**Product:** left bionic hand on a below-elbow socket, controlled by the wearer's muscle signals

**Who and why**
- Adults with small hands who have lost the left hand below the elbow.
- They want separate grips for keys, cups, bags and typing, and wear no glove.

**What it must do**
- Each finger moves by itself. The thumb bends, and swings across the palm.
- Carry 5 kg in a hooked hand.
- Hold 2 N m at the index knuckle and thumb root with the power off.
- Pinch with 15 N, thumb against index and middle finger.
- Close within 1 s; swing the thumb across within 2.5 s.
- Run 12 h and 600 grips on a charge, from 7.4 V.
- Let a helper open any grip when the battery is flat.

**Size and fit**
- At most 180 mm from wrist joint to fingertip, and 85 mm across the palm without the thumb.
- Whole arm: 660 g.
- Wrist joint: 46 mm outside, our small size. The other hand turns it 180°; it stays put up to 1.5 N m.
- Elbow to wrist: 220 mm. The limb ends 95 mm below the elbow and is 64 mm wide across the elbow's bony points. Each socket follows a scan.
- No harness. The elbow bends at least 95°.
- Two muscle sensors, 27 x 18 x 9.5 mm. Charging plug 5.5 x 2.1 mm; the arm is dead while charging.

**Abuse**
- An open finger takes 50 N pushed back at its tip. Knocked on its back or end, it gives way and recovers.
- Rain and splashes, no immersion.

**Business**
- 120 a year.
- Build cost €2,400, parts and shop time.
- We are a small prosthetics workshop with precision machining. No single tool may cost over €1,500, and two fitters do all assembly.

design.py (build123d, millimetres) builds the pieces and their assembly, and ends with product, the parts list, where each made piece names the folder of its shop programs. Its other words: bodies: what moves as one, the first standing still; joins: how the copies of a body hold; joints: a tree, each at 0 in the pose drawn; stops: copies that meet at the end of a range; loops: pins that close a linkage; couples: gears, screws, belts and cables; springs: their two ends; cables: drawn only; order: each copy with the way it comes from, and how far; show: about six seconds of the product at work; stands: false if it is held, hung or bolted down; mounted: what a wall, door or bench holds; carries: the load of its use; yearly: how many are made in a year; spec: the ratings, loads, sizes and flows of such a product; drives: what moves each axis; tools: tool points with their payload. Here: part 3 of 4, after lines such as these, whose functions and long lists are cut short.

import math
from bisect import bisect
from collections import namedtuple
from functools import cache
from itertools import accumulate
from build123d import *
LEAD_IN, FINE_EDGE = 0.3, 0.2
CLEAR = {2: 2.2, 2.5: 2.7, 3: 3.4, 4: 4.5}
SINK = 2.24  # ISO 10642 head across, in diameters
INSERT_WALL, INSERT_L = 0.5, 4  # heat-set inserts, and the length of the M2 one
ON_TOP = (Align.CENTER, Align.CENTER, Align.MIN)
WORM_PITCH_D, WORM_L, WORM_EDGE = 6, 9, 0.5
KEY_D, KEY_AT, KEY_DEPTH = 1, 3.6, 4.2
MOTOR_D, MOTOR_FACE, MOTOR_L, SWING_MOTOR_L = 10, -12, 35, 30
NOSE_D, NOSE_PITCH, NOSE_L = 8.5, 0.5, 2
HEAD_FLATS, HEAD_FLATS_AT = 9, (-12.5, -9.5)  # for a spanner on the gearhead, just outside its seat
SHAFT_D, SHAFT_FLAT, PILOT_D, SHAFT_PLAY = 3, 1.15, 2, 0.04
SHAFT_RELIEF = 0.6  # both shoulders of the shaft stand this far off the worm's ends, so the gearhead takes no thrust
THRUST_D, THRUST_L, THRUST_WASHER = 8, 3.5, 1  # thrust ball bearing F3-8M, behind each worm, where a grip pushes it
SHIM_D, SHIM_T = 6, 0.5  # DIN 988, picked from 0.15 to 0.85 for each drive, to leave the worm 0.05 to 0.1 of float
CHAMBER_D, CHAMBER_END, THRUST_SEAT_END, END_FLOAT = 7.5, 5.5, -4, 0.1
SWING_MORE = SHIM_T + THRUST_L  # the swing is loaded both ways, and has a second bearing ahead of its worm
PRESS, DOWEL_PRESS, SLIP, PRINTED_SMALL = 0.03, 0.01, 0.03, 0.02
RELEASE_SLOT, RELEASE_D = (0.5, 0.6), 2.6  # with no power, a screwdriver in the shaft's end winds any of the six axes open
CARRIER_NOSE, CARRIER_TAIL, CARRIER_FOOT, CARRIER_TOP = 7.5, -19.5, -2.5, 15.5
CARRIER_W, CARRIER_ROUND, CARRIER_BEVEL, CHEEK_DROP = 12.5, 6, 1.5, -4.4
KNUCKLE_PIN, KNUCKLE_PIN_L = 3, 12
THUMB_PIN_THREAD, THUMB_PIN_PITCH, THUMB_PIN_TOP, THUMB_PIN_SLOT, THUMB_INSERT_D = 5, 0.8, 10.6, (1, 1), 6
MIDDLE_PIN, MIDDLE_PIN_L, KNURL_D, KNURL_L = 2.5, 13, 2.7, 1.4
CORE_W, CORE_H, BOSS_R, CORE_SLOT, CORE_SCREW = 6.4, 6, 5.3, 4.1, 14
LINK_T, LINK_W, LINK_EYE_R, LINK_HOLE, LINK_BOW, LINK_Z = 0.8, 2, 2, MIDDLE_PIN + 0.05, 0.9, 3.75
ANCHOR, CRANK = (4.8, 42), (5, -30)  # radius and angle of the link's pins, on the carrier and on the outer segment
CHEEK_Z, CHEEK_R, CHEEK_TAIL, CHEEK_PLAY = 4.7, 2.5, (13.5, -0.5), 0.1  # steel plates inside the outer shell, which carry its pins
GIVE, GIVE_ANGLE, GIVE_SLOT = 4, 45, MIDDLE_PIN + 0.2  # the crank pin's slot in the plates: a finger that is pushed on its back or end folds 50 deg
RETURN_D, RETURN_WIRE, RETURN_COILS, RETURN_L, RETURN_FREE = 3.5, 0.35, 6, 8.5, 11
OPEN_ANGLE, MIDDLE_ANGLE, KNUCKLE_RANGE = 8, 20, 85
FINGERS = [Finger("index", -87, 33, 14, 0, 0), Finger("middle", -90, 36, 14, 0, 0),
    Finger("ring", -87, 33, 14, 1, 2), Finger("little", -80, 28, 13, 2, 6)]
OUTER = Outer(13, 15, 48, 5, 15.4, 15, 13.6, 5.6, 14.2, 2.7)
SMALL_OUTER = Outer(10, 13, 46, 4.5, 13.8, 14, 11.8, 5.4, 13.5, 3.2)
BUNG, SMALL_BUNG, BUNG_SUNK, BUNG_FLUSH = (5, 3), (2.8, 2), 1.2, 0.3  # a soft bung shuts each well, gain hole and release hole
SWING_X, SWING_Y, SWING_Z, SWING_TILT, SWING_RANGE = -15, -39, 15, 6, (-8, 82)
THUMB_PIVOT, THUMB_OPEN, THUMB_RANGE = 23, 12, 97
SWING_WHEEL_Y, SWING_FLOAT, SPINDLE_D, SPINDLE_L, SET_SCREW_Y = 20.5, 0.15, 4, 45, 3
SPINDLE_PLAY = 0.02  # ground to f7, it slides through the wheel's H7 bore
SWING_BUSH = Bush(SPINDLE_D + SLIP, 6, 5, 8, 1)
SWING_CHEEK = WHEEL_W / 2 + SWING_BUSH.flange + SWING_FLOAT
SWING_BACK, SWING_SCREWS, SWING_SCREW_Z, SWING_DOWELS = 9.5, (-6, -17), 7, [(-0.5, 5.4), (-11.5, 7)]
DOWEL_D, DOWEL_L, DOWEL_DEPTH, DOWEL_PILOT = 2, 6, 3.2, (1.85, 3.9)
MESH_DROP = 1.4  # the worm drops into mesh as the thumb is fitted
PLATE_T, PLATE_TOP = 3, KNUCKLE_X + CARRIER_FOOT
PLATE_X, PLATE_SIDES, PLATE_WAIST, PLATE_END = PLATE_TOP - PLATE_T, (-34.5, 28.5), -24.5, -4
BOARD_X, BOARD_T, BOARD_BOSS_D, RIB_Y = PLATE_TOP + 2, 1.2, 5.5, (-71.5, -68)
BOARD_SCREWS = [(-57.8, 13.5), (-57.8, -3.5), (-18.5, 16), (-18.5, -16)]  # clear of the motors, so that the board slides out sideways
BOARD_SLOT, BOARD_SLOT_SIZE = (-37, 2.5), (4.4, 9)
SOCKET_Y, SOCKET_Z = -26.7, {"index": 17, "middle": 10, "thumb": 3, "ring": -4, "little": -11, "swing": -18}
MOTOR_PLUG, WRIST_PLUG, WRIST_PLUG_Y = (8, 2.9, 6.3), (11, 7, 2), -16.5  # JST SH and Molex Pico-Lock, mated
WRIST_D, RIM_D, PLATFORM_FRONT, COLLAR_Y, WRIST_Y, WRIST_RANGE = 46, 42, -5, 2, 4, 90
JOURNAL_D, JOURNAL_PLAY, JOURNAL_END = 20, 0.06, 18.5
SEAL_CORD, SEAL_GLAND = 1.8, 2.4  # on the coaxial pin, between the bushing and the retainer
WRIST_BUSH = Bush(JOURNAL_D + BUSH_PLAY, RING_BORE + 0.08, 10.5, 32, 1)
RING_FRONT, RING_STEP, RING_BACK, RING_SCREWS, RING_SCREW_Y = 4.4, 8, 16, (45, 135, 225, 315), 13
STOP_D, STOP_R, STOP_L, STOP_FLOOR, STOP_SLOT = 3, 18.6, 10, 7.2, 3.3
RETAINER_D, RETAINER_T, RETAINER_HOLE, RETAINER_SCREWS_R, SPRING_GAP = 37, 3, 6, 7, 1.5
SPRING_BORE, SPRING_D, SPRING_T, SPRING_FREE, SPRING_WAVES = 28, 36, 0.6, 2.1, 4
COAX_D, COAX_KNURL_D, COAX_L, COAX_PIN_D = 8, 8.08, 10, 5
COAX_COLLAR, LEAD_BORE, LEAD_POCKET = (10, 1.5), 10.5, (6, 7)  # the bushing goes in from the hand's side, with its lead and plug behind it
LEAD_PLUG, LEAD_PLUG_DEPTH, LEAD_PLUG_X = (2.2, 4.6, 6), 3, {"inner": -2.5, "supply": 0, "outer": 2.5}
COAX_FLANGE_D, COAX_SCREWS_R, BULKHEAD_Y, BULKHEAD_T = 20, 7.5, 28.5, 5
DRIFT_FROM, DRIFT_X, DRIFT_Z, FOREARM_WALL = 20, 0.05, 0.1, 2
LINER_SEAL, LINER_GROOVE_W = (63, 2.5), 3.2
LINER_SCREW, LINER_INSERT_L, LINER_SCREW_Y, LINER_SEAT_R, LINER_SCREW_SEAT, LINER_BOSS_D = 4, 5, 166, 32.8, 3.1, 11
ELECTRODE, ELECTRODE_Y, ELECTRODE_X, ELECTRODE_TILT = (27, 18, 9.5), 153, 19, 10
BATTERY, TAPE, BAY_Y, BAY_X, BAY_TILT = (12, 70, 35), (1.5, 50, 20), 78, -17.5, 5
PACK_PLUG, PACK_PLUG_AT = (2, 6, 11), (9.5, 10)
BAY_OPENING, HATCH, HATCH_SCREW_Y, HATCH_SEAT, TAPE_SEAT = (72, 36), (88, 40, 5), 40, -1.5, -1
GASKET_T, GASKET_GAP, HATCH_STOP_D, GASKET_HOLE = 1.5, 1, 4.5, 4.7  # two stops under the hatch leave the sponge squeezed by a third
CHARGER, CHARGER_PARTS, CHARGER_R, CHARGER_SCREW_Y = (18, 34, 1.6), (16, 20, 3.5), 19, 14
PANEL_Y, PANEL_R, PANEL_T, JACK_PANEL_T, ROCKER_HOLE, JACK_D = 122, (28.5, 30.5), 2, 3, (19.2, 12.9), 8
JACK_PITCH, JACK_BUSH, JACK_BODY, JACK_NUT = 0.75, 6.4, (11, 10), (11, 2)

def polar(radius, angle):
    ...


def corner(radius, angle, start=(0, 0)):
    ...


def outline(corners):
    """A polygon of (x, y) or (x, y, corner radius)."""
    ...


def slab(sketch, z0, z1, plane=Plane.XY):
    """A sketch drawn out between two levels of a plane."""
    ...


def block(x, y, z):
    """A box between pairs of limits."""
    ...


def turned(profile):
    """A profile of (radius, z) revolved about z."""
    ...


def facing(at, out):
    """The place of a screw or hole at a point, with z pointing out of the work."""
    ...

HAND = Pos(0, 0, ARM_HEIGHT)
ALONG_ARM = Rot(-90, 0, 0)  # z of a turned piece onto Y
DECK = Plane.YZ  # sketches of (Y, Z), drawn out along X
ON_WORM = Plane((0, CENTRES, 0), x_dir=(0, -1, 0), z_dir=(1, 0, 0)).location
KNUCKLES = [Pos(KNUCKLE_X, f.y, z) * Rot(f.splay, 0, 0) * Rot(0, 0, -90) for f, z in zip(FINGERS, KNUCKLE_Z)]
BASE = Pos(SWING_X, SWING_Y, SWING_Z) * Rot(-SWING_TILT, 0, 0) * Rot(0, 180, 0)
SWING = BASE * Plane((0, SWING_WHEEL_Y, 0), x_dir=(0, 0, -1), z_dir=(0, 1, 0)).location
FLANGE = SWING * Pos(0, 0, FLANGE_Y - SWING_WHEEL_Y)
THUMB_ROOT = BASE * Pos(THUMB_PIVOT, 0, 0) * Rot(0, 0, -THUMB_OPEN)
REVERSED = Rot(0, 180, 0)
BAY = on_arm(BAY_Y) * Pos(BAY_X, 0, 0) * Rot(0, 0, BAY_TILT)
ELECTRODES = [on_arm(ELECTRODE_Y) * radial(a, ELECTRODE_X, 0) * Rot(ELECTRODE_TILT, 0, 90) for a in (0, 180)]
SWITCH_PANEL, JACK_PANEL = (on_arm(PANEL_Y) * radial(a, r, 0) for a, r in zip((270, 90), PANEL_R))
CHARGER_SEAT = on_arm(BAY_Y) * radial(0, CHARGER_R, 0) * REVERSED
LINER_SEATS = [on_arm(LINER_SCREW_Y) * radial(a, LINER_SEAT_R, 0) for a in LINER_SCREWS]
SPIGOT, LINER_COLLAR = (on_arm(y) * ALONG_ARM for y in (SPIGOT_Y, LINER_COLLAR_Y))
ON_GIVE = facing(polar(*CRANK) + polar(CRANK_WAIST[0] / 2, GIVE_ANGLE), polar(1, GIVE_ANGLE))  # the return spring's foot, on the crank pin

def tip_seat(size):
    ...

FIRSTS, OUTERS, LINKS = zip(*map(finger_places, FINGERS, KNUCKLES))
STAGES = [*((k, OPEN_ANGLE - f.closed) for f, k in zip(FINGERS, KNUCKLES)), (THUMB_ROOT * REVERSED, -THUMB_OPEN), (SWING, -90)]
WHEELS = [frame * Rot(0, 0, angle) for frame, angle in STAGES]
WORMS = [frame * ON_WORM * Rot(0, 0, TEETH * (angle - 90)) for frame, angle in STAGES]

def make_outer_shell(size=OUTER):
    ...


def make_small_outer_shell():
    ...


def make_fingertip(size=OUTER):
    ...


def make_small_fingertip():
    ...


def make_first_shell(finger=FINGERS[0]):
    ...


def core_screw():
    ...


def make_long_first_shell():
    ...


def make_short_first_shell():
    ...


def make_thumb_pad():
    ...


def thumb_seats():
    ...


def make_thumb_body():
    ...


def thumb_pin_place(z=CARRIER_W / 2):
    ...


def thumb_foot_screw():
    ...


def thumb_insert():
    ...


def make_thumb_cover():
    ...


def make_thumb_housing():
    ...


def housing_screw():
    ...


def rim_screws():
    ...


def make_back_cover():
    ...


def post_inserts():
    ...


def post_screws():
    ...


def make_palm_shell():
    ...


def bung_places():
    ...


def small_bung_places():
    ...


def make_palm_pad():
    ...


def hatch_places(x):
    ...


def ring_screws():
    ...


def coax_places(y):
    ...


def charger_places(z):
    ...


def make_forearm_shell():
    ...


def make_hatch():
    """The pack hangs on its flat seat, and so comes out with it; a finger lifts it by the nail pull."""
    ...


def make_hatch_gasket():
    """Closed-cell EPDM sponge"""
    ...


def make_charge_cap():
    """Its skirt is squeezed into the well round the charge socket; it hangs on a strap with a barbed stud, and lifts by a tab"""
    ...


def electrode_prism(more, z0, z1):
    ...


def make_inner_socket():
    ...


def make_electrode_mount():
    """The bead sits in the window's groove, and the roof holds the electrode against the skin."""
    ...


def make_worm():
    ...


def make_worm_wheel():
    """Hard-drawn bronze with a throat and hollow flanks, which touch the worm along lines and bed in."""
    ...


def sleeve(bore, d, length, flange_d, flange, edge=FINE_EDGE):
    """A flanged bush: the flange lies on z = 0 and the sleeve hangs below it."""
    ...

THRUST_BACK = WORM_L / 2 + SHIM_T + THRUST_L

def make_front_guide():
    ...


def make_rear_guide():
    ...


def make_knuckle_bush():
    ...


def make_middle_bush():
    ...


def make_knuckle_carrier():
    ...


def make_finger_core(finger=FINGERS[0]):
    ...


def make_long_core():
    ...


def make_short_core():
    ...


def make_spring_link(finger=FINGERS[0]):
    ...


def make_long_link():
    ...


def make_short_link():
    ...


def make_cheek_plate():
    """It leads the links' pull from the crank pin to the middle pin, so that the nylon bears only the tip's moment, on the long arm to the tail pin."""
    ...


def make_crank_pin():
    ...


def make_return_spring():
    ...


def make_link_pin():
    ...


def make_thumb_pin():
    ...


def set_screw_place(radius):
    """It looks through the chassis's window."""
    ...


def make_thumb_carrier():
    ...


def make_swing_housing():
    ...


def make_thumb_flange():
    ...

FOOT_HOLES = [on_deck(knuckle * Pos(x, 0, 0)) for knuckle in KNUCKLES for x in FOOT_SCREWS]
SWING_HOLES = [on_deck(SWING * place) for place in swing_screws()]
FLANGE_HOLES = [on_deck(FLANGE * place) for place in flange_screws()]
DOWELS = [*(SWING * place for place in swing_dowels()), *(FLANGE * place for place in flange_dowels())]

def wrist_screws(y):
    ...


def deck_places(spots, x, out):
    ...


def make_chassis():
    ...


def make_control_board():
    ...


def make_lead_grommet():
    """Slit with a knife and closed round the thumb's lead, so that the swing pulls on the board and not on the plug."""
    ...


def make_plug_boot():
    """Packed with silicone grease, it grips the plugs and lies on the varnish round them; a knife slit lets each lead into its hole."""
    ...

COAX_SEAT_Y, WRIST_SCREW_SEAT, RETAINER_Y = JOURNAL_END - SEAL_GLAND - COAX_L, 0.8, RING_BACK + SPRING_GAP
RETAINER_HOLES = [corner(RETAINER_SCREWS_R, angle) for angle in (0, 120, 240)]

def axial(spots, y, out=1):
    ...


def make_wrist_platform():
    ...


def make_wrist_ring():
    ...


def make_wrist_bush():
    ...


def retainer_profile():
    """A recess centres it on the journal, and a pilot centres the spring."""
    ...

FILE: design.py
def make_wrist_retainer():
    with BuildPart() as retainer:
        with Locations(ALONG_ARM):
            add(turned(retainer_profile()))
        with Locations(axial(RETAINER_HOLES, JOURNAL_END)):
            Cylinder(CLEAR[2.5] / 2, RETAINER_T, align=ON_TOP, mode=Mode.SUBTRACT)
    return retainer.part


# ---------------------------------------------------------------- bought parts


def make_gearmotor(length=MOTOR_L, head=13):
    """Planetary head, coreless motor and encoder cap in one 10 mm tube, with an M8.5 x 0.5 nose and two flats."""
    r, nose, shaft = MOTOR_D / 2 - 0.01, NOSE_D / 2, SHAFT_D / 2
    seams = [point for z in (-head, 3 - length) for point in ((r, z + 0.2), (r - 0.2, z), (r, z - 0.2))]
    with BuildPart() as motor:
        add(turned([(0, 0), (shaft, 0), (shaft, NOSE_L), (nose, NOSE_L), (nose, 0),
            (r, 0), *seams, (r, 0.4 - length), (r - 0.4, -length), (0, -length)]))
        add([block((-r, r), sorted((side * HEAD_FLATS / 2, side * MOTOR_D)), HEAD_FLATS_AT) for side in (-1, 1)], mode=Mode.SUBTRACT)
    return motor.part


def make_motor_shaft(more=0):
    """The gearhead's shaft as ordered: long, with a flat, a pilot, lead-ins and a slot."""
    shoulder, end = WORM_L / 2 - SHAFT_RELIEF - MOTOR_FACE + more, CARRIER_NOSE - MOTOR_FACE + more
    r, pilot = (SHAFT_D - SHAFT_PLAY) / 2, (PILOT_D - SHAFT_PLAY) / 2
    with BuildPart() as shaft:
        add(turned([(0, 0), (r, 0), (r, shoulder - r + pilot), (pilot, shoulder), (pilot, end - FINE_EDGE), (pilot - FINE_EDGE, end), (0, end)]))
        add(block((SHAFT_FLAT - SHAFT_PLAY / 2, SHAFT_D), (-r, r), (shoulder - more - WORM_L, shoulder)), mode=Mode.SUBTRACT)
        with Locations((0, 0, end)):
            Box(RELEASE_SLOT[0], PILOT_D, 2 * RELEASE_SLOT[1], mode=Mode.SUBTRACT)
    return shaft.part


def make_thrust_bearing():
    """The housing washer, with the caged balls."""
    bore, outer, top = SHAFT_D / 2 + 0.1, THRUST_D / 2 - 0.01, THRUST_L - THRUST_WASHER
    return turned([(bore, 0), (outer, 0), (outer, THRUST_WASHER), (outer - 0.3, THRUST_WASHER), (outer - 0.3, top), (bore, top)])


def make_thrust_washer():
    return make_tube(SHAFT_D, THRUST_D - 0.2, THRUST_L - THRUST_WASHER, THRUST_L)


def make_screw(size, length, head):
    """ISO 4762 cap, ISO 10642 countersunk or ISO 7045 pan head."""
    r, key = size / 2, {2: 1.5, 2.5: 2, 3: 2.5, 4: 2.7}[size]
    cap = {2: 1.9, 2.5: 2.25, 3: 2.75, 4: 3.5}[size]
    crown = {
        "cap": [(r, 0), (cap, 0), (cap, 0.9 * size), (cap - 0.15, size), (0, size)],
        "sunk": [(r, r - SINK * r), (SINK * r, 0), (0, 0)],
        "pan": [(r, 0), (size, 0), (size, 0.36 * size), (0.6 * size, 0.8 * size), (0, 0.8 * size)],
    }[head]
    with BuildPart() as screw:
        add(turned([(0, -length), (0.76 * r, -length), (r, 0.12 * size - length), *crown]))
        with BuildSketch(Plane.XY.offset(crown[-1][1])):
            if head == "pan":
                Rectangle(size, 0.4)
                Rectangle(0.4, size)
            else:
                RegularPolygon(key / 2 - 0.1 * (head == "sunk"), 6, major_radius=False)
        extrude(amount=-0.45 * size, mode=Mode.SUBTRACT)
    return screw.part


def make_set_screw(size, length):
    r, edge = size / 2, size / 10
    with BuildPart() as screw:
        add(turned([(0, -length), (r - 2 * edge, -length), (r, 2 * edge - length), (r, -edge), (r - edge, 0), (0, 0)]))
        with BuildSketch():
            RegularPolygon(0.26 * size, 6, major_radius=False)
        extrude(amount=-0.48 * size, mode=Mode.SUBTRACT)
    return screw.part


def make_dowel(d, length):
    r, edge = d / 2, d / 10
    return turned([(0, 0), (r - edge, 0), (r, edge), (r, length - edge), (r - edge, length), (0, length)])


def make_knurled_pin():
    """Smooth where the bushes and cheek plates sit; the knurled end goes in last and bites into the nylon."""
    r, knurl, edge = MIDDLE_PIN / 2, KNURL_D / 2, MIDDLE_PIN / 10
    return turned([(0, 0), (r - edge, 0), (knurl, edge), (knurl, KNURL_L - edge), (r, KNURL_L),
        (r, MIDDLE_PIN_L - edge), (r - edge, MIDDLE_PIN_L), (0, MIDDLE_PIN_L)])


def make_tube(bore, d, z0, z1):
    return turned([(bore / 2, z0), (d / 2, z0), (d / 2, z1), (bore / 2, z1)])


def make_spring_pin(length):
    with BuildPart() as pin:
        add(make_tube(0.6 * KEY_D, KEY_D, 0, length))
        add(block((0, KEY_D), (-0.08, 0.08), (0, length)), mode=Mode.SUBTRACT)
    return pin.part


def make_bung(d, length):
    r, edge = d / 2, d / 10
    return turned([(0, 0), (r, 0), (r, length - edge), (r - edge, length), (0, length)])


def make_o_ring(bore, cord):
    with BuildPart() as ring:
        Torus((bore + cord) / 2, cord / 2)
    return ring.part


def make_wave_spring():
    """Drawn at its free height, which is more than its gap."""
    rise = (SPRING_FREE - SPRING_T) / 2
    heights = [(angle, rise * math.cos(math.radians(SPRING_WAVES * angle)) - SPRING_T / 2) for angle in range(0, 360, 5)]
    rims = [Edge.make_spline([polar(d / 2, angle) + (0, 0, z) for angle, z in heights], periodic=True) for d in (SPRING_BORE, SPRING_D)]
    with BuildPart() as spring:
        add(Solid.extrude(Face.make_surface_from_curves(*rims), (0, 0, SPRING_T)))
    return spring.part


def make_motor_plug():
    length, width, height = MOTOR_PLUG
    with BuildPart() as plug:
        Box(length, width, 4.25, align=ON_TOP)
        Box(length - 1, width - 0.3, height, align=ON_TOP)
    return plug.part


def make_wrist_plug():
    with BuildPart() as plug:
        Box(WRIST_PLUG[1], WRIST_PLUG[0], WRIST_PLUG[2], align=ON_TOP)
    return plug.part


def make_coaxial_bushing():
    bore, knurl, end = COAX_PIN_D / 2 + 0.05, COAX_KNURL_D / 2, COAX_SEAT_Y + COAX_L
    collar, back = COAX_COLLAR[0] / 2, COAX_SEAT_Y - COAX_COLLAR[1]
    return turned([(0, back), (collar, back), (collar, COAX_SEAT_Y), (knurl, COAX_SEAT_Y),
        (knurl, end - LEAD_IN), (knurl - LEAD_IN, end), (bore, end), (bore, COAX_SEAT_Y + 1.5), (0, COAX_SEAT_Y + 1.5)])


def make_coaxial_plug():
    pin, neck, flange, root = COAX_PIN_D / 2, COAX_D / 2, BULKHEAD_Y - 2, JOURNAL_END + RETAINER_T + 1
    rings = [point for k in range(4) for z in [COAX_SEAT_Y + 3.8 + 1.7 * k]
        for point in ((pin, z), (pin - 0.2, z), (pin - 0.2, z + 0.5), (pin, z + 0.5))]
    with BuildPart() as plug:
        add(turned([
            (0, COAX_SEAT_Y + 2), (pin - 0.5, COAX_SEAT_Y + 2), (pin, COAX_SEAT_Y + 2.5),
            *rings, (pin, root), (neck, root), (neck, flange),
            (COAX_FLANGE_D / 2, flange), (COAX_FLANGE_D / 2, BULKHEAD_Y), (neck + 0.85, BULKHEAD_Y),
            (neck + 0.85, BULKHEAD_Y + BULKHEAD_T), (0, BULKHEAD_Y + BULKHEAD_T)]))
        with Locations([(0, side * COAX_SCREWS_R, flange) for side in (-1, 1)]):
            Cylinder(CLEAR[2] / 2, 2, align=ON_TOP, mode=Mode.SUBTRACT)
        with Locations(lead_plug_places()):
            add(make_lead_plug(), mode=Mode.SUBTRACT)
    return plug.part


def lead_plug_places():
    return [Pos(x, 0, BULKHEAD_Y + BULKHEAD_T - LEAD_PLUG_DEPTH) for x in LEAD_PLUG_X.values()]


def make_lead_plug():
    """One bevelled corner keys it in its socket."""
    with BuildPart() as plug:
        Box(*LEAD_PLUG, align=ON_TOP)
        chamfer(plug.edges().filter_by(Axis.Z).group_by(Axis.X)[-1].sort_by(Axis.Y)[-1], 0.5)
    return plug.part


def make_electrode():
    with BuildPart() as electrode:
        add(electrode_prism(0, 0, ELECTRODE[2]))
        with GridLocations(8.5, 0, 3, 1):
            Box(4, 11, 0.8)
        with Locations((0, 0, ELECTRODE[2])):
            Box(0.6, 2.5, 1.6, mode=Mode.SUBTRACT)
    return electrode.part

def make_battery():
    """In the bay's frame, with the harness's keyed plug drawn in its socket."""
    with BuildPart() as battery:
        with Locations((TAPE_SEAT + TAPE[0], 0, 0)):
            Box(*BATTERY, align=(Align.MIN, Align.CENTER, Align.CENTER))
        fillet(battery.edges().filter_by(Axis.Y), 2)
        with Locations((PACK_PLUG_AT[0], (BATTERY[1] + PACK_PLUG[1]) / 2, PACK_PLUG_AT[1])):
            Box(*PACK_PLUG)
    return battery.part


def make_tape():
    with BuildPart() as tape:
        Box(*TAPE, align=(Align.MIN, Align.CENTER, Align.CENTER))
    return tape.part


def make_switch():
    with BuildPart() as switch:
        add(block((-9.5, 9.5), (-6.35, 6.35), (-11, 0)))
        Box(21, 15, 2, align=ON_TOP)
        add(slab(outline([(-7.8, 2), (7.8, 2), (8.3, 5), (0, 3), (-8.3, 2.4)]), -5, 5, Plane.XZ))
        add([block((x - 0.4, x + 0.4), (-2.4, 2.4), (-17.1, -11)) for x in (-3.5, 3.5)])
    return switch.part


def make_charge_socket():
    """It goes in from behind with its wires on; z = 0 is its shoulder."""
    (body, length), bush = JACK_BODY, JACK_D / 2
    return turned([(0, -length), (body / 2, -length), (body / 2, 0), (bush, 0), (bush, JACK_BUSH),
        (2.85, JACK_BUSH), (2.85, JACK_BUSH - 9), (1, JACK_BUSH - 9), (1, JACK_BUSH - 2), (0, JACK_BUSH - 2)])


def make_panel_nut():
    d, height = JACK_NUT
    with BuildPart() as nut:
        add(make_tube(JACK_D, d, 0, height))
        with Locations((0, 0, height)):
            Box(d, 1.2, 1.2, mode=Mode.SUBTRACT)
    return nut.part


def make_charger():
    with BuildPart() as charger:
        Box(*CHARGER, align=ON_TOP)
        with Locations((0, 0, CHARGER[2])):
            Box(*CHARGER_PARTS, align=ON_TOP)
        with GridLocations(0, 2 * CHARGER_SCREW_Y, 1, 2):
            Cylinder(CLEAR[2] / 2, CHARGER[2], align=ON_TOP, mode=Mode.SUBTRACT)
    return charger.part


# ---------------------------------------------------------------- assembly

FRAMES = [frame for frame, _ in STAGES]
MOTORS = [frame * ON_WORM * Pos(0, 0, MOTOR_FACE) for frame in FRAMES]
SIDES = (Location(), Rot(180, 0, 0))
BOARD_PLACE = DECK.offset(BOARD_X).location
MIDDLES = [first * Pos(f.length, 0, 0) for f, first in zip(FINGERS, FIRSTS)]
SWING_BUSHES = [SWING * facing((0, 0, SWING_CHEEK), (0, 0, -1)), FLANGE]
SPINDLE = SWING * Pos(0, 0, SWING_BACK - SPINDLE_L)
PLUGS = [BOARD_PLACE * Pos(SOCKET_Y, z, BOARD_T) for z in SOCKET_Z.values()]
SHORT_SUNK_SCREWS = [*deck_places(FOOT_HOLES, PLATE_X, -1), *deck_places(SWING_HOLES, PLATE_TOP, 1), *(first * core_screw() for first in FIRSTS),
    THUMB_ROOT * thumb_foot_screw(), THUMB_ROOT * thumb_seats()[1], *rim_screws()]
PAN_SCREWS = [*deck_places(FLANGE_HOLES, PLATE_TOP, 1), *deck_places(BOARD_SCREWS, BOARD_X + BOARD_T, 1), *coax_places(BULKHEAD_Y - 2),
    *charger_places(CHARGER[2])]
INSERTS = [*post_inserts(), THUMB_ROOT * thumb_insert(), *hatch_places(GASKET_GAP), *coax_places(BULKHEAD_Y), *charger_places(0)]
THRUSTS = [place * Pos(0, 0, -THRUST_BACK) for place in (*(frame * ON_WORM for frame in FRAMES), SWING * ON_WORM * REVERSED)]

if __name__ == "__main__":
    carrier, worm, wheel, shaft = make_knuckle_carrier(), make_worm(), make_worm_wheel(), make_motor_shaft()
    motor, front_guide, rear_guide = make_gearmotor(), make_front_guide(), make_rear_guide()
    core, first, outer, tip = make_finger_core(), make_first_shell(), make_outer_shell(), make_fingertip()
    link, long_link, short_link, link_pin = make_spring_link(), make_long_link(), make_short_link(), make_link_pin()
    knuckle_bush, middle_bush, swing_bush = make_knuckle_bush(), make_middle_bush(), turned(sleeve(*SWING_BUSH))
    knuckle_pin, middle_pin = make_dowel(KNUCKLE_PIN, KNUCKLE_PIN_L), make_knurled_pin()
    spring_pin, long_spring_pin, insert = make_spring_pin(6), make_spring_pin(8), make_tube(2, 2 + 2 * INSERT_WALL, -INSERT_L, 0)
    sunk_screw, pan_screw = make_screw(2, 6, "sunk"), make_screw(2, 6, "pan")
    cap_screw, post_screw = make_screw(2, 6, "cap"), make_screw(2, 12, "cap")
    chassis_screw, retainer_screw, ring_screw = make_screw(3, 10, "cap"), make_screw(2.5, 8, "cap"), make_screw(2.5, 8, "sunk")
    plug, electrode, mount = make_motor_plug(), make_electrode(), make_electrode_mount()
    shim, dowel, lead_plug = make_tube(SHAFT_D, SHIM_D, 0, SHIM_T), make_dowel(DOWEL_D + DOWEL_PRESS, DOWEL_L), make_lead_plug()
    bung, small_bung, thrust_bearing, thrust_washer = make_bung(*BUNG), make_bung(*SMALL_BUNG), make_thrust_bearing(), make_thrust_washer()
    cheek_plate, crank_pin, return_spring = make_cheek_plate(), make_crank_pin(), make_return_spring()
    socket_screw, socket_insert = make_screw(LINER_SCREW, 8, "sunk"), make_tube(LINER_SCREW, LINER_SCREW + 2 * INSERT_WALL, -LINER_INSERT_L, 0)
    assembly = Compound(children=[
        HAND * make_forearm_shell(),  # Forearm shell-1
        HAND * make_hatch(),  # Hatch-1
        HAND * BAY * DECK.offset(GASKET_GAP - GASKET_T).location * make_hatch_gasket(),  # Hatch gasket-1
        HAND * make_inner_socket(),  # Inner socket-1
        HAND * LINER_COLLAR * make_o_ring(*LINER_SEAL),  # Socket seal-1
        *[HAND * seat * socket_insert for seat in LINER_SEATS],  # Socket insert
        *[HAND * seat * Pos(0, 0, LINER_SCREW_SEAT) * socket_screw for seat in LINER_SEATS],  # Socket screw
        *[HAND * place * mount for place in ELECTRODES],  # Electrode mount
        *[HAND * place * electrode for place in ELECTRODES],  # Electrode
        HAND * BAY * make_battery(),  # Battery-1
        HAND * BAY * Pos(TAPE_SEAT, 0, 0) * make_tape(),  # Battery tape-1
        HAND * CHARGER_SEAT * make_charger(),  # Charger-1
        HAND * SWITCH_PANEL * make_switch(),  # Switch-1
        HAND * JACK_PANEL * Pos(0, 0, -JACK_PANEL_T) * make_charge_socket(),  # Charge socket-1
        HAND * JACK_PANEL * make_panel_nut(),  # Panel nut-1
        HAND * JACK_PANEL * make_charge_cap(),  # Charge cap-1
        HAND * ALONG_ARM * make_coaxial_plug(),  # Coaxial plug-1
        *[HAND * ALONG_ARM * place * lead_plug for place in lead_plug_places()],  # Lead plug
        HAND * ALONG_ARM * make_coaxial_bushing(),  # Coaxial bushing-1
        HAND * make_wrist_ring(),  # Wrist ring-1
        HAND * facing((0, WRIST_Y + WRIST_BUSH.flange, 0), (0, -1, 0)) * make_wrist_bush(),  # Wrist bush-1
        HAND * make_wrist_platform(),  # Wrist platform-1
        HAND * make_wrist_retainer(),  # Wrist retainer-1
        HAND * ALONG_ARM * Pos(0, 0, RING_BACK + SPRING_GAP / 2) * make_wave_spring(),  # Wave spring-1
        HAND * ALONG_ARM * Pos(0, 0, JOURNAL_END - SEAL_GLAND / 2) * make_o_ring(COAX_PIN_D, SEAL_CORD),  # Wrist seal-1
        HAND * ALONG_ARM * Pos(-STOP_R, 0, STOP_FLOOR - 0.3 - STOP_L) * make_dowel(STOP_D, STOP_L),  # Stop pin-1
        HAND * make_chassis(),  # Chassis-1
        HAND * BOARD_PLACE * make_control_board(),  # Control board-1
        HAND * BOARD_PLACE * Pos(*BOARD_SLOT) * make_lead_grommet(),  # Lead grommet-1
        *[HAND * place * plug for place in PLUGS],  # Motor plug
        HAND * BOARD_PLACE * Pos(WRIST_PLUG_Y, 0, BOARD_T) * make_wrist_plug(),  # Wrist plug-1
        HAND * BOARD_PLACE * Pos(0, 0, BOARD_T) * make_plug_boot(),  # Plug boot-1
        HAND * make_back_cover(),  # Back cover-1
        HAND * make_palm_shell(),  # Palm shell-1
        HAND * make_palm_pad(),  # Palm pad-1
        *[HAND * place * bung for place in bung_places()],  # Bung
        *[HAND * place * small_bung for place in small_bung_places()],  # Small bung
        *[HAND * frame * carrier for frame in FRAMES[:5]],  # Knuckle carrier
        *[HAND * place * motor for place in MOTORS[:5]],  # Gearmotor
        *[HAND * place * Pos(0, 0, MOTOR_FACE) * shaft for place in WORMS[:5]],  # Gearmotor shaft
        HAND * MOTORS[5] * make_gearmotor(SWING_MOTOR_L, 14),  # Swing gearmotor-1
        HAND * WORMS[5] * Pos(0, 0, MOTOR_FACE) * make_motor_shaft(SWING_MORE),  # Swing gearmotor shaft-1
        *[HAND * place * worm for place in WORMS],  # Worm
        *[HAND * frame * ON_WORM * Pos(0, 0, CHAMBER_END + SWING_MORE * (frame is SWING)) * REVERSED * front_guide for frame in FRAMES],  # Front guide
        *[HAND * place * Pos(0, 0, NOSE_L) * rear_guide for place in MOTORS],  # Rear guide
        *[HAND * place * thrust_bearing for place in THRUSTS],  # Thrust bearing
        *[HAND * place * thrust_washer for place in THRUSTS],  # Shaft washer
        *[HAND * place * Pos(0, 0, THRUST_L) * shim for place in THRUSTS],  # Shim
        *[HAND * place * wheel for place in WHEELS],  # Worm wheel
        *[HAND * place * Pos(x, 0, -3) * spring_pin for place in WHEELS[:5] for x in (-KEY_AT, KEY_AT)],  # Spring pin
        *[HAND * WHEELS[5] * Pos(x, 0, -6) * long_spring_pin for x in (-KEY_AT, KEY_AT)],  # Long spring pin
        *[HAND * place * side * Pos(0, 0, CORE_W / 2) * knuckle_bush for place in WHEELS[:5] for side in SIDES],  # Knuckle bush
        *[HAND * knuckle * Pos(0, 0, -KNUCKLE_PIN_L / 2) * knuckle_pin for knuckle in KNUCKLES],  # Knuckle pin
        HAND * THUMB_ROOT * thumb_pin_place() * make_thumb_pin(),  # Thumb pin-1
        HAND * THUMB_ROOT * thumb_pin_place(THUMB_PIN_TOP) * make_tube(THUMB_PIN_THREAD, THUMB_INSERT_D, -INSERT_L, 0),  # Pin insert-1
        *[HAND * FIRSTS[k] * core for k in (0, 2)],  # Finger core
        HAND * FIRSTS[1] * make_long_core(),  # Long core-1
        HAND * FIRSTS[3] * make_short_core(),  # Short core-1
        *[HAND * FIRSTS[k] * first for k in (0, 2)],  # First shell
        HAND * FIRSTS[1] * make_long_first_shell(),  # Long first shell-1
        HAND * FIRSTS[3] * make_short_first_shell(),  # Short first shell-1
        *[HAND * LINKS[k] * side * link for k in (0, 2) for side in (Pos(0, 0, LINK_Z), Pos(0, 0, -LINK_Z))],  # Spring link
        *[HAND * LINKS[1] * Pos(0, 0, z) * long_link for z in (LINK_Z, -LINK_Z)],  # Long link
        *[HAND * LINKS[3] * Pos(0, 0, z) * short_link for z in (LINK_Z, -LINK_Z)],  # Short link
        *[HAND * place * side * Pos(0, 0, CARRIER_W / 2) * link_pin for place in LINKS for side in SIDES],  # Link pin
        *[HAND * place * side * Pos(0, 0, CORE_W / 2) * middle_bush for place in MIDDLES for side in SIDES],  # Middle bush
        *[HAND * place * Pos(*at, -MIDDLE_PIN_L / 2) * middle_pin for place in OUTERS for at in ((0, 0), CHEEK_TAIL)],  # Middle pin
        *[HAND * place * Pos(0, 0, z) * cheek_plate for place in OUTERS for z in (CHEEK_Z, -CHEEK_Z)],  # Cheek plate
        *[HAND * place * Pos(*corner(*CRANK)) * crank_pin for place in OUTERS],  # Crank pin
        *[HAND * place * ON_GIVE * return_spring for place in OUTERS],  # Return spring
        *[HAND * place * outer for place in OUTERS[:3]],  # Outer shell
        HAND * OUTERS[3] * make_small_outer_shell(),  # Small outer shell-1
        *[HAND * place * tip_seat(OUTER) * tip for place in OUTERS[:3]],  # Fingertip
        HAND * OUTERS[3] * tip_seat(SMALL_OUTER) * make_small_fingertip(),  # Small fingertip-1
        HAND * SWING * make_swing_housing(),  # Swing housing-1
        HAND * FLANGE * make_thumb_flange(),  # Thumb flange-1
        *[HAND * place * swing_bush for place in SWING_BUSHES],  # Swing bush
        *[HAND * place * Pos(0, 0, -DOWEL_DEPTH) * dowel for place in DOWELS],  # Dowel
        HAND * SPINDLE * make_dowel(SPINDLE_D - SPINDLE_PLAY, SPINDLE_L),  # Spindle-1
        HAND * BASE * set_screw_place((SPINDLE_D - SPINDLE_PLAY) / 2 + 3) * make_set_screw(2.5, 3),  # Set screw-1
        HAND * BASE * make_thumb_carrier(),  # Thumb carrier-1
        HAND * BASE * make_thumb_housing(),  # Thumb housing-1
        HAND * THUMB_ROOT * make_thumb_body(),  # Thumb body-1
        HAND * THUMB_ROOT * make_thumb_cover(),  # Thumb cover-1
        HAND * THUMB_ROOT * make_thumb_pad(),  # Thumb pad-1
        *[HAND * place * sunk_screw for place in SHORT_SUNK_SCREWS],  # Sunk screw
        HAND * THUMB_ROOT * thumb_seats()[0] * make_screw(2, 4, "sunk"),  # Thumb cover screw-1
        *[HAND * place * pan_screw for place in PAN_SCREWS],  # Pan screw
        *[HAND * place * cap_screw for place in (BASE * housing_screw(), *hatch_places(HATCH_SEAT))],  # Cap screw
        *[HAND * place * post_screw for place in post_screws()],  # Post screw
        *[HAND * place * chassis_screw for place in wrist_screws(WRIST_SCREW_SEAT)],  # Chassis screw
        *[HAND * place * retainer_screw for place in axial(RETAINER_HOLES, JOURNAL_END + RETAINER_T)],  # Retainer screw
        *[HAND * place * ring_screw for place in ring_screws()],  # Ring screw
        *[HAND * place * insert for place in INSERTS],  # Insert
    ])


# ---------------------------------------------------------------- the product


def spot(place, x=0, y=0, z=0):
    return [round(v, 6) for v in (HAND * place * Pos(x, y, z)).position]


def way(place, x, y, z):
    return [round(v, 9) for v in ((place * Pos(x, y, z)).position - place.position).normalized()]


def copies(name, *numbers):
    return [f"{name}-{n}" for n in numbers]


def put(names, place, x, y, z, travel=30):
    return {"put": [names] if isinstance(names, str) else names, "from": way(place, x, y, z), "travel": travel}


def driven(name, places, *numbers):
    """Screws or inserts, each along its own axis."""
    return [put(f"{name}-{n}", places[n - 1], 0, 0, 1, 25) for n in numbers]


def cable(d, colour, *corners):
    """A lead through corners of (body, point), each rounded to a little over three diameters."""
    bodies, points = [c[0] for c in corners], [Vector(c[1]) for c in corners]
    ways = [(b - a).normalized() for a, b in zip(points, points[1:])]
    through = [(bodies[0], points[0], ways[0])]
    for body, point, before, after in zip(bodies[1:], points[1:], ways, ways[1:]):
        reach = 3.1 * d * math.tan(math.radians(before.get_angle(after)) / 2)
        through += [(body, point - before * reach, before), (body, point + after * reach, after)]
    through.append((bodies[-1], points[-1], ways[-1]))
    return {"d": d, "finish": f"{colour} plastic",
        "through": [[body, [round(v, 2) for v in point], [round(v, 3) for v in along]] for body, point, along in through]}


def on(body, place, *points):
    return [(body, spot(place, *point)) for point in points]


def into_plug(name, rise=8.5):
    top = BOARD_X + BOARD_T + MOTOR_PLUG[2]
    return on("palm", STILL, (top + rise, SOCKET_Y, SOCKET_Z[name]), (top, SOCKET_Y, SOCKET_Z[name]))


def from_pack(pole):
    """Out of the pack's plug and back in a loop, which lets the hatch lift out until the plug is in reach."""
    (x, middle), end = PACK_PLUG_AT, BATTERY[1] / 2 + PACK_PLUG[1]
    z = middle + 2 * pole - 4
    return on("forearm", BAY, (x, end, z), (x, end + 4.5, z), (x + 9, end + 4.5, z), (x + 9, 20, z))


def at_charger(x, y):
    top = CHARGER[2] + CHARGER_PARTS[2]
    return on("forearm", CHARGER_SEAT, (x, y, top + 8), (x, y, top))


def at_jack(x, y):
    back = -JACK_PANEL_T - JACK_BODY[1]
    return on("forearm", JACK_PANEL, (x, y, back), (x, y, back - 5))


def to_lead_plug(name, z, lane):
    """Down the forearm between the pack and the charger, to the back of the coaxial plug."""
    x, end = LEAD_PLUG_X[name], BULKHEAD_Y + BULKHEAD_T - LEAD_PLUG_DEPTH + LEAD_PLUG[2]
    return on("forearm", STILL, (x + 8, 98, lane + 8), (x + 8, 54, lane + 3), (x, end + 2.5, z), (x, end, z))


def made(material, finish, *names, **more):
    return {name: {"folder": name.lower().replace(" ", "_"), "material": material, "finish": finish, **more} for name in names}


def thread(male, d, pitch, start, end):
    return {"male": male, "d": d, "pitch": pitch, "from": list(start), "to": list(end)}


def stainless(name):
    return {"bought": name, "material": "stainless steel 304", "finish": "blackened steel"}


def bought(name, material, finish, **more):
    return {"bought": name, "material": material, "finish": finish, **more}


STILL = Location()
PAYLOAD, HOOK, HOLDING = 5, (18, -7), 2  # kilograms, their place on a first segment, and the N m that a worm holds
NOSE_THREAD = [thread(True, NOSE_D, NOSE_PITCH, (0, 0, 0), (0, 0, NOSE_L))]
GEARMOTOR = "10 mm coreless DC motor 6 V 0.9 A 4 mN m with 25:1 planetary head and magnetic encoder"
SWING_GEARMOTOR = "10 mm coreless DC motor 6 V 0.5 A 2 mN m with 64:1 planetary head and magnetic encoder"
THRUST_BEARING = "thrust ball bearing F3-8M, 3 x 8 x 3.5, stainless, grooved, 590 N static"
CORES = ["Finger core-1", "Long core-1", "Finger core-2", "Short core-1"]
FIRST_SHELLS = ["First shell-1", "Long first shell-1", "First shell-2", "Short first shell-1"]
OUTER_SHELLS = [*copies("Outer shell", 1, 2, 3), "Small outer shell-1"]
TIPS = [*copies("Fingertip", 1, 2, 3), "Small fingertip-1"]
LINK_PAIRS = [copies("Spring link", 1, 2), copies("Long link", 1, 2), copies("Spring link", 3, 4), copies("Short link", 1, 2)]
HOUSINGS = [*copies("Knuckle carrier", 1, 2, 3, 4, 5), "Swing housing-1"]
WHEEL_NAMES = copies("Worm wheel", *range(1, 7))
PIVOTS, DOWEL_NAMES = (copies(name, 1, 2, 3, 4) for name in ("Knuckle pin", "Dowel"))
BUNG_NAMES, LEAD_PLUG_NAMES = copies("Bung", *range(1, 9)), copies("Lead plug", 1, 2, 3)
MOTOR_PAIRS = [*([f"Gearmotor-{n}", f"Gearmotor shaft-{n}"] for n in range(1, 6)), ["Swing gearmotor-1", "Swing gearmotor shaft-1"]]
AXES = [*(f"{f.name} knuckle" for f in FINGERS), "thumb bend", "thumb swing"]
WORM_NAMES = [f"{name} worm" for name in (*(f.name for f in FINGERS), "thumb", "swing")]


def pair(name, k):
    return copies(name, 2 * k + 1, 2 * k + 2)


def from_both_sides(names, place):
    return [put(name, place, 0, 0, side, 15) for name, side in zip(names, (1, -1))]


def bearing(n):
    return [f"Thrust bearing-{n}", f"Shaft washer-{n}"]


def drive_steps(k):
    """Rear guide, bearing, shim and worm go onto the shaft in plain view, and the motor takes them into the housing."""
    parts = [f"Rear guide-{k + 1}", bearing(k + 1), f"Shim-{k + 1}", f"Worm-{k + 1}", *(["Shim-7", bearing(7)] if k == 5 else [])]
    return [{"put": [HOUSINGS[k]]}, put(f"Front guide-{k + 1}", FRAMES[k], -1, 0, 0, 35),
        {"group": f"{WORM_NAMES[k]} unit", "steps": [{"put": MOTOR_PAIRS[k]}, *(put(part, FRAMES[k], 1, 0, 0, 25) for part in parts)]},
        put(f"@{WORM_NAMES[k]} unit", FRAMES[k], -1, 0, 0, 35)]


def finger_steps(k):
    """A short slave pin keeps the cheek plates on the middle joint until the middle pin pushes it out."""
    name, first, knuckle, give = FINGERS[k].name, FIRSTS[k], KNUCKLES[k], OUTERS[k] * ON_GIVE
    outer = [{"put": [OUTER_SHELLS[k]]}, put(f"Return spring-{k + 1}", give, 0, 0, -1)]
    finger = [
        {"put": [CORES[k]]}, put(WHEEL_NAMES[k], first, -1, 0, 0), put(pair("Spring pin", k), first, 0, 0, 1),
        put(FIRST_SHELLS[k], first, 1, 0, 0, 45), *driven("Sunk screw", SHORT_SUNK_SCREWS, 11 + k), put(LINK_PAIRS[k], LINKS[k], -1, 0, 0, 50),
        *from_both_sides(pair("Knuckle bush", k), first), *from_both_sides(pair("Middle bush", k), first),
        put(f"Crank pin-{k + 1}", first, 0, 0, 1), *from_both_sides(pair("Cheek plate", k), first),
        put(f"@{name} outer shell", give, 0, 0, 1), put(pair("Middle pin", k), first, 0, 0, -1),
        put(TIPS[k], OUTERS[k] * tip_seat(SMALL_OUTER if k == 3 else OUTER), 0, 0, 1, 10)]
    module = [*drive_steps(k), put(f"@{name} finger", knuckle, 0, -1, 0),
        put(PIVOTS[k], knuckle, 0, 0, 1), *from_both_sides(pair("Link pin", k), knuckle)]
    return [{"group": f"{name} {what}", "steps": steps} for what, steps in (("outer shell", outer), ("finger", finger), ("module", module))]


bodies = {
    "forearm": [],
    "palm": [
        "Chassis-1", "Wrist platform-1", "Wrist retainer-1", "Wave spring-1", "Wrist seal-1",
        "Stop pin-1", "Coaxial bushing-1", "Control board-1", "Lead grommet-1", "Wrist plug-1",
        *copies("Motor plug", *range(1, 7)), "Back cover-1", "Palm shell-1", "Palm pad-1", "Thumb flange-1", *copies("Swing bush", 1, 2),
        *(name for k in (0, 1, 2, 3, 5) for name in (HOUSINGS[k], MOTOR_PAIRS[k][0], f"Front guide-{k + 1}", f"Rear guide-{k + 1}")),
        *copies("Thrust bearing", 1, 2, 3, 4, 6, 7), *copies("Small bung", 1, 2, 3, 4, 6), "Plug boot-1",
        *PIVOTS, *copies("Link pin", *range(1, 9)), *DOWEL_NAMES, *BUNG_NAMES,
        *copies("Sunk screw", *range(1, 11), *range(17, 21)), *copies("Pan screw", *range(1, 7)),
        *copies("Post screw", 1, 2), *copies("Chassis screw", 1, 2), *copies("Retainer screw", 1, 2, 3), *copies("Insert", 1, 2)],
    "thumb base": [
        "Thumb carrier-1", "Thumb housing-1", "Cap screw-1", "Spindle-1", "Set screw-1",
        *WHEEL_NAMES[4:], *pair("Spring pin", 4), *pair("Long spring pin", 0), *pair("Knuckle bush", 4)],
    "thumb": [
        "Thumb body-1", "Thumb cover-1", "Thumb pad-1", HOUSINGS[4], MOTOR_PAIRS[4][0], "Front guide-5",
        "Rear guide-5", "Thrust bearing-5", "Small bung-5",
        "Thumb pin-1", "Pin insert-1", *copies("Sunk screw", 15, 16), "Thumb cover screw-1", "Insert-3"],
    **{name: [f"Worm-{k + 1}", MOTOR_PAIRS[k][1], f"Shim-{k + 1}", f"Shaft washer-{k + 1}"] for k, name in enumerate(WORM_NAMES)},
}
bodies["swing worm"] += ["Shim-7", "Shaft washer-7"]
joints = [
    # The spring presses the platform on the bush and itself on the ring: 260 N x (0.2 x 13 + 0.25 x 16 mm) slips at 1.7 N m
    {"name": "wrist", "type": "hinge", "on": "forearm", "moves": "palm", "at": spot(STILL, 0, WRIST_Y, 0),
        "axis": [0, 1, 0], "range": [-WRIST_RANGE, WRIST_RANGE], "holds_by": ["Wave spring-1", "Wrist ring-1"]},
    {"name": "thumb swing", "type": "hinge", "on": "palm", "moves": "thumb base", "at": spot(BASE), "axis": way(BASE, 0, 1, 0), "range": SWING_RANGE},
    {"name": "thumb bend", "type": "hinge", "on": "thumb base", "moves": "thumb",
        "at": spot(THUMB_ROOT), "axis": way(BASE, 0, 0, -1), "range": [0, THUMB_RANGE]},
    *({"name": name, "type": "hinge", "on": "thumb" if k == 4 else "palm", "moves": name, "at": spot(WORMS[k]), "axis": way(FRAMES[k], 1, 0, 0)}
        for k, name in enumerate(WORM_NAMES)),
]
loops, springs, give_stops = [], [], []
INSERT_HOSTS = 2 * ["Back cover-1"] + ["Thumb body-1"] + 6 * ["Forearm shell-1"]
SMALL_BUNG_HOSTS = 4 * ["Back cover-1"] + ["Thumb cover-1", "Palm shell-1"]
# Each thread in metal, the motors' noses and the panel nut too, also has a drop of threadlocker, and each link pin one of retaining compound
joins = [
    *([f"Front guide-{k + 1}", name, "press"] for k, name in enumerate(HOUSINGS)),
    *([pin, housing, "press"] for pin, housing in zip(PIVOTS, HOUSINGS)),
    *([part, host, "press"] for k, core_name in enumerate([*CORES, "Thumb carrier-1"])
        for part in pair("Spring pin", k) + pair("Knuckle bush", k) for host in (core_name, WHEEL_NAMES[k])),
    *([part, host, "press"] for part in pair("Long spring pin", 0) for host in ("Thumb carrier-1", WHEEL_NAMES[5])),
    *([name, host, "press"] for name, host in zip(DOWEL_NAMES, 2 * ["Swing housing-1"] + 2 * ["Thumb flange-1"])),
    ["Swing bush-1", "Swing housing-1", "press"], ["Swing bush-2", "Thumb flange-1", "press"],
    # The thumb's pad is buttoned on from root to tip; ahead of the screw it is also bedded in silicone adhesive on primer
    ["Thumb pad-1", "Thumb body-1", "snap"], ["Palm pad-1", "Palm shell-1", "snap"],
    *([name, "Palm shell-1", "press"] for name in BUNG_NAMES), *([name, "Coaxial plug-1", "press"] for name in LEAD_PLUG_NAMES),
    *([name, "Forearm shell-1", "press"] for name in copies("Bung", 9, 10)), ["Charge cap-1", "Forearm shell-1", "snap"],
    *([f"Small bung-{n}", host, "press"] for n, host in enumerate(SMALL_BUNG_HOSTS, 1)),
    *(["Plug boot-1", name, "press"] for name in copies("Motor plug", *range(1, 7))),
    ["Stop pin-1", "Wrist platform-1", "press"], ["Coaxial bushing-1", "Wrist platform-1", "press"], ["Wrist bush-1", "Wrist ring-1", "press"],
    ["Lead grommet-1", "Control board-1", "snap"], ["Switch-1", "Forearm shell-1", "snap"],
    *([name, "Control board-1", "solder"] for name in (*copies("Motor plug", *range(1, 7)), "Wrist plug-1")),
    # The inserts are knurled and melted in with a hot tip
    *([f"Insert-{n}", host, "press"] for n, host in enumerate(INSERT_HOSTS, 1)), ["Pin insert-1", "Thumb body-1", "press"],
    *(join for n in (1, 2) for join in ([f"Electrode-{n}", f"Electrode mount-{n}", "press"], [f"Electrode mount-{n}", "Inner socket-1", "snap"])),
    # One half of the tape sticks to the hatch and one to the pack; the halves hook together and peel apart
    ["Battery tape-1", "Hatch-1", "glue"], ["Battery-1", "Battery tape-1", "glue"],
]
for k, finger in enumerate(FINGERS):
    name, axis, give = finger.name, way(KNUCKLES[k], 0, 0, -1), OUTERS[k] * ON_GIVE
    bodies[name] = [CORES[k], FIRST_SHELLS[k], WHEEL_NAMES[k], f"Sunk screw-{11 + k}",
        *pair("Spring pin", k), *pair("Knuckle bush", k), *pair("Middle bush", k)]
    bodies[f"{name} outer"] = [OUTER_SHELLS[k], TIPS[k], *pair("Middle pin", k), *pair("Cheek plate", k), f"Return spring-{k + 1}"]
    bodies[f"{name} crank pin"] = [f"Crank pin-{k + 1}"]
    joints.append({"name": AXES[k], "type": "hinge", "on": "palm", "moves": name, "at": spot(KNUCKLES[k]),
        "axis": axis, "range": [-finger.closed, KNUCKLE_RANGE - finger.closed], "after": {f"{name} give": 0}})
    joints.append({"name": f"{name} middle joint", "type": "hinge", "on": name, "moves": f"{name} outer", "at": spot(OUTERS[k]), "axis": axis})
    joints.append({"name": f"{name} give", "type": "slide", "on": f"{name} outer", "moves": f"{name} crank pin",
        "at": spot(OUTERS[k], *corner(*CRANK)), "axis": way(give, 0, 0, 1), "range": [0, GIVE], "after": {AXES[k]: 0}})
    give_stops += [{"joint": f"{name} give", "at": end, "between": [f"Crank pin-{k + 1}", pair("Cheek plate", k)[0]]} for end in (0, GIVE)]
    springs.append({"copy": f"Return spring-{k + 1}", "from": [f"{name} crank pin", spot(give)], "to": [f"{name} outer", spot(give, 0, 0, RETURN_L)]})
    for link_name, side, z in zip(LINK_PAIRS[k], ("upper", "lower"), (LINK_Z, -LINK_Z)):
        body = f"{name} {side} link"
        bodies[body] = [link_name]
        joints.append({"name": body, "type": "hinge", "on": "palm", "moves": body, "at": spot(LINKS[k], 0, 0, z), "axis": axis})
        loops.append({"between": [body, f"{name} crank pin"], "at": spot(OUTERS[k], *corner(*CRANK), z), "axis": axis})
    joins += [[part, host, "press"] for parts, host in (("Middle bush", CORES[k]), ("Middle pin", OUTER_SHELLS[k]), ("Link pin", HOUSINGS[k]))
        for part in pair(parts, k)]
    joins.append([TIPS[k], OUTER_SHELLS[k], "snap"])  # also bedded in silicone adhesive on a primed peg

order = [
    *(group for k in range(len(FINGERS)) for group in finger_steps(k)),
    {"group": "swing drive", "steps": [*drive_steps(5), put("Swing bush-1", SWING, 0, 0, -1), put(DOWEL_NAMES[:2], SWING, 0, 1, 0)]},
    {"group": "upper bearing", "steps": [{"put": ["Thumb flange-1"]}, put("Swing bush-2", FLANGE, 0, 0, 1), put(DOWEL_NAMES[2:], FLANGE, 0, 1, 0)]},

    {"group": "thumb carrier", "steps": [
        {"put": ["Thumb carrier-1"]}, put(WHEEL_NAMES[4], BASE, 1, 0, 0),
        put(pair("Spring pin", 4), BASE, 0, 0, 1), *from_both_sides(pair("Knuckle bush", 4), WHEELS[4]),
        put(WHEEL_NAMES[5], BASE, 0, 1, 0), put(pair("Long spring pin", 0), BASE, 0, 1, 0)]},
    {"group": "thumb drive", "steps": drive_steps(4)},
    {"group": "thumb", "steps": [
        {"put": ["Thumb body-1"]}, *driven("Insert", INSERTS, 3), put("Pin insert-1", THUMB_ROOT, 0, 0, -1),
        put("@thumb drive", THUMB_ROOT, 0, 1, 0), *driven("Sunk screw", SHORT_SUNK_SCREWS, 15),
        put("Thumb cover-1", THUMB_ROOT, 0, 1, 0), put(["Sunk screw-16", "Thumb cover screw-1"], THUMB_ROOT, 0, 1, 0),
        put("Thumb pad-1", THUMB_ROOT, 0, -1, 0), put("Small bung-5", FRAMES[4], 1, 0, 0, 5)]},
    {"group": "board", "steps": [{"put": ["Control board-1"]}, put([*copies("Motor plug", *range(1, 7)), "Wrist plug-1"], STILL, 1, 0, 0, 10)]},
    {"group": "back cover", "steps": [
        {"put": ["Back cover-1"]}, *driven("Insert", INSERTS, 1, 2), *(put(f"Small bung-{k + 1}", place, 1, 0, 0, 10) for k, place in enumerate(KNUCKLES))]},
    {"group": "platform", "steps": [
        {"put": ["Wrist platform-1"]}, put("Coaxial bushing-1", STILL, 0, -1, 0), *(put(name, STILL, 0, 1, 0) for name in ("Stop pin-1", "Wrist seal-1"))]},
    {"group": "wrist ring", "steps": [{"put": ["Wrist ring-1"]}, put("Wrist bush-1", STILL, 0, -1, 0)]},
    *({"group": f"electrode {n}", "steps": [{"put": [f"Electrode mount-{n}"]}, put(f"Electrode-{n}", place, 0, 0, -1)]}
        for n, place in enumerate(ELECTRODES, 1)),
    {"group": "inner socket", "steps": [
        {"put": ["Inner socket-1"]}, *driven("Socket insert", LINER_SEATS, 1, 2, 3, 4), put("Socket seal-1", LINER_COLLAR, 0, 0, -1, 55),
        *(put(f"@electrode {n}", place, 0, 0, 1) for n, place in enumerate(ELECTRODES, 1))]},
    {"group": "hatch", "steps": [{"put": ["Hatch-1"]}, put("Battery tape-1", BAY, 1, 0, 0), put("Battery-1", BAY, 1, 0, 0)]},
    # The electrodes' leads hang down the shell as the socket goes in, and are plugged in through the open hatch
    {"group": "forearm", "steps": [
        {"put": ["Forearm shell-1"]}, *driven("Insert", INSERTS, 4, 5, 6, 7, 8, 9),
        put("Coaxial plug-1", STILL, 0, -1, 0, 40), *driven("Pan screw", PAN_SCREWS, 7, 8),
        put("Charger-1", CHARGER_SEAT, 0, 0, 1, 55), *driven("Pan screw", PAN_SCREWS, 9, 10),
        {"put": ["Charge socket-1"], "path": [[15 * v for v in way(JACK_PANEL, 0, 0, -1)], [0, 120, 5]]},
        put("Panel nut-1", JACK_PANEL, 0, 0, 1), put("Charge cap-1", JACK_PANEL, 0, 0, 1), put("Switch-1", SWITCH_PANEL, 0, 0, 1),
        put("@inner socket", STILL, DRIFT_X, 1, DRIFT_Z, 100), *driven("Socket screw", LINER_SEATS, 1, 2, 3, 4),
        *(put(name, place, 0, 0, 1, 10) for name, place in zip(copies("Bung", 9, 10), ELECTRODES)),
        *({"put": [name], "path": [[0, 22, 0], [-40, 0, 0]]} for name in LEAD_PLUG_NAMES[::-1]),
        put("Hatch gasket-1", BAY, -1, 0, 0), put("@hatch", BAY, -1, 0, 0), put(copies("Cap screw", 2, 3), BAY, -1, 0, 0)]},
    {"put": ["Chassis-1"]},
    put("@swing drive", STILL, -1, 0, 0), put("@upper bearing", STILL, -1, 0, 0),
    put([*copies("Sunk screw", 9, 10), *copies("Pan screw", 1, 2)], STILL, 1, 0, 0),
    put("@thumb carrier", STILL, -1, 0, 0), put("Spindle-1", BASE, 0, 1, 0, 50), put("Set screw-1", BASE, -1, 0, 0),
    put("@platform", STILL, 0, 1, 0), put(copies("Chassis screw", 1, 2), STILL, 0, 1, 0),
    put("@board", STILL, 1, 0, 0), put(copies("Pan screw", 3, 4, 5, 6), STILL, 1, 0, 0),
    *(step for k, f in enumerate(FINGERS) for step in (put(f"@{f.name} module", STILL, 1, 0, 0, 40), put(pair("Sunk screw", k), STILL, -1, 0, 0))),
    put("Palm shell-1", STILL, -1, 0, 0, 60), *driven("Sunk screw", SHORT_SUNK_SCREWS, 18, 19), put("Palm pad-1", STILL, -1, 0, 0),
    put(BUNG_NAMES, STILL, -1, 0, 0), put("Small bung-6", SWING, 1, 0, 0, 10),
    # The thumb's plug is passed through the loose housing, the chassis and the board before the housing slides on
    put("Thumb housing-1", BASE, 1, 0, 0, 55), put("Cap screw-1", BASE, 1, 0, 0),
    {"put": ["@thumb"], "path": [[MESH_DROP * v for v in way(THUMB_ROOT, 0, 1, 0)], [40 * v for v in way(THUMB_ROOT, 1, 0, 0)]]},
    put("Thumb pin-1", BASE, 0, 0, -1), put("Lead grommet-1", STILL, 1, 0, 0), put("Plug boot-1", STILL, 1, 0, 0),
    put("@back cover", STILL, 1, 0, 0, 40), put(copies("Post screw", 1, 2), STILL, -1, 0, 0), *driven("Sunk screw", SHORT_SUNK_SCREWS, 17, 20),
    put("@wrist ring", STILL, 0, 1, 0), put("Wave spring-1", STILL, 0, 1, 0),
    put("Wrist retainer-1", STILL, 0, 1, 0), put(copies("Retainer screw", 1, 2, 3), STILL, 0, 1, 0),
    put("@forearm", STILL, 0, 1, 0, 40), *driven("Ring screw", ring_screws(), 1, 2, 3, 4),
]

# Supply: the 7.4 V pack (protected, 6 A) is plugged to the charger's terminals. From there its plus runs through the rocker switch, which stops
#   all drives, and its minus through the charge socket's break contact, to the coaxial plug and J7 of the board (two AWG 24 cores and contacts a pole).
#   An adaptor in the socket opens that contact, so the arm is dead while it charges. The socket's pin reaches the pack only through the charger's
#   fuse, reverse diode and 8.4 V 0.7 A regulator, which reads the pack's thermistor: 2 h for a charge.
#   VBAT, 7.4 V, 5 A at stall, behind the 5 A fuse F1: the three DRV8847, chopped at 0.9 A (the swing at 0.5 A) and pulsed to 6 V at most.
#   A stalled motor is cut off after 0.3 s, and its worm holds; there are no brakes. Under 6.8 V the hand beeps with its motors and only opens.
#   +3V3, 0.1 A at most, from the step-down converter U5, which loses 0.05 W: controller and radio (20 mA), and through Q1 the six encoders,
#   which are on only while a motor runs. At rest the pack gives 13 mA, and a grip takes 1.4 mAh: 12 h with 600 grips take 1000 of its 1300 mAh.
#   U2 drives index (J1) and middle (J2), U3 thumb bend (J3) and ring (J4), U4 little (J5) and thumb swing (J6); each six-core lead has the motor pair,
#   the encoder's supply and its two channels. The electrodes take the pack's voltage at the coaxial plug, and their signals reach the ADC through J7.
MOTOR_END, SWING_MOTOR_END = MOTOR_FACE - MOTOR_L, MOTOR_FACE - SWING_MOTOR_L
WRIST_WIRE_X = BOARD_X + BOARD_T + WRIST_PLUG[2] / 2
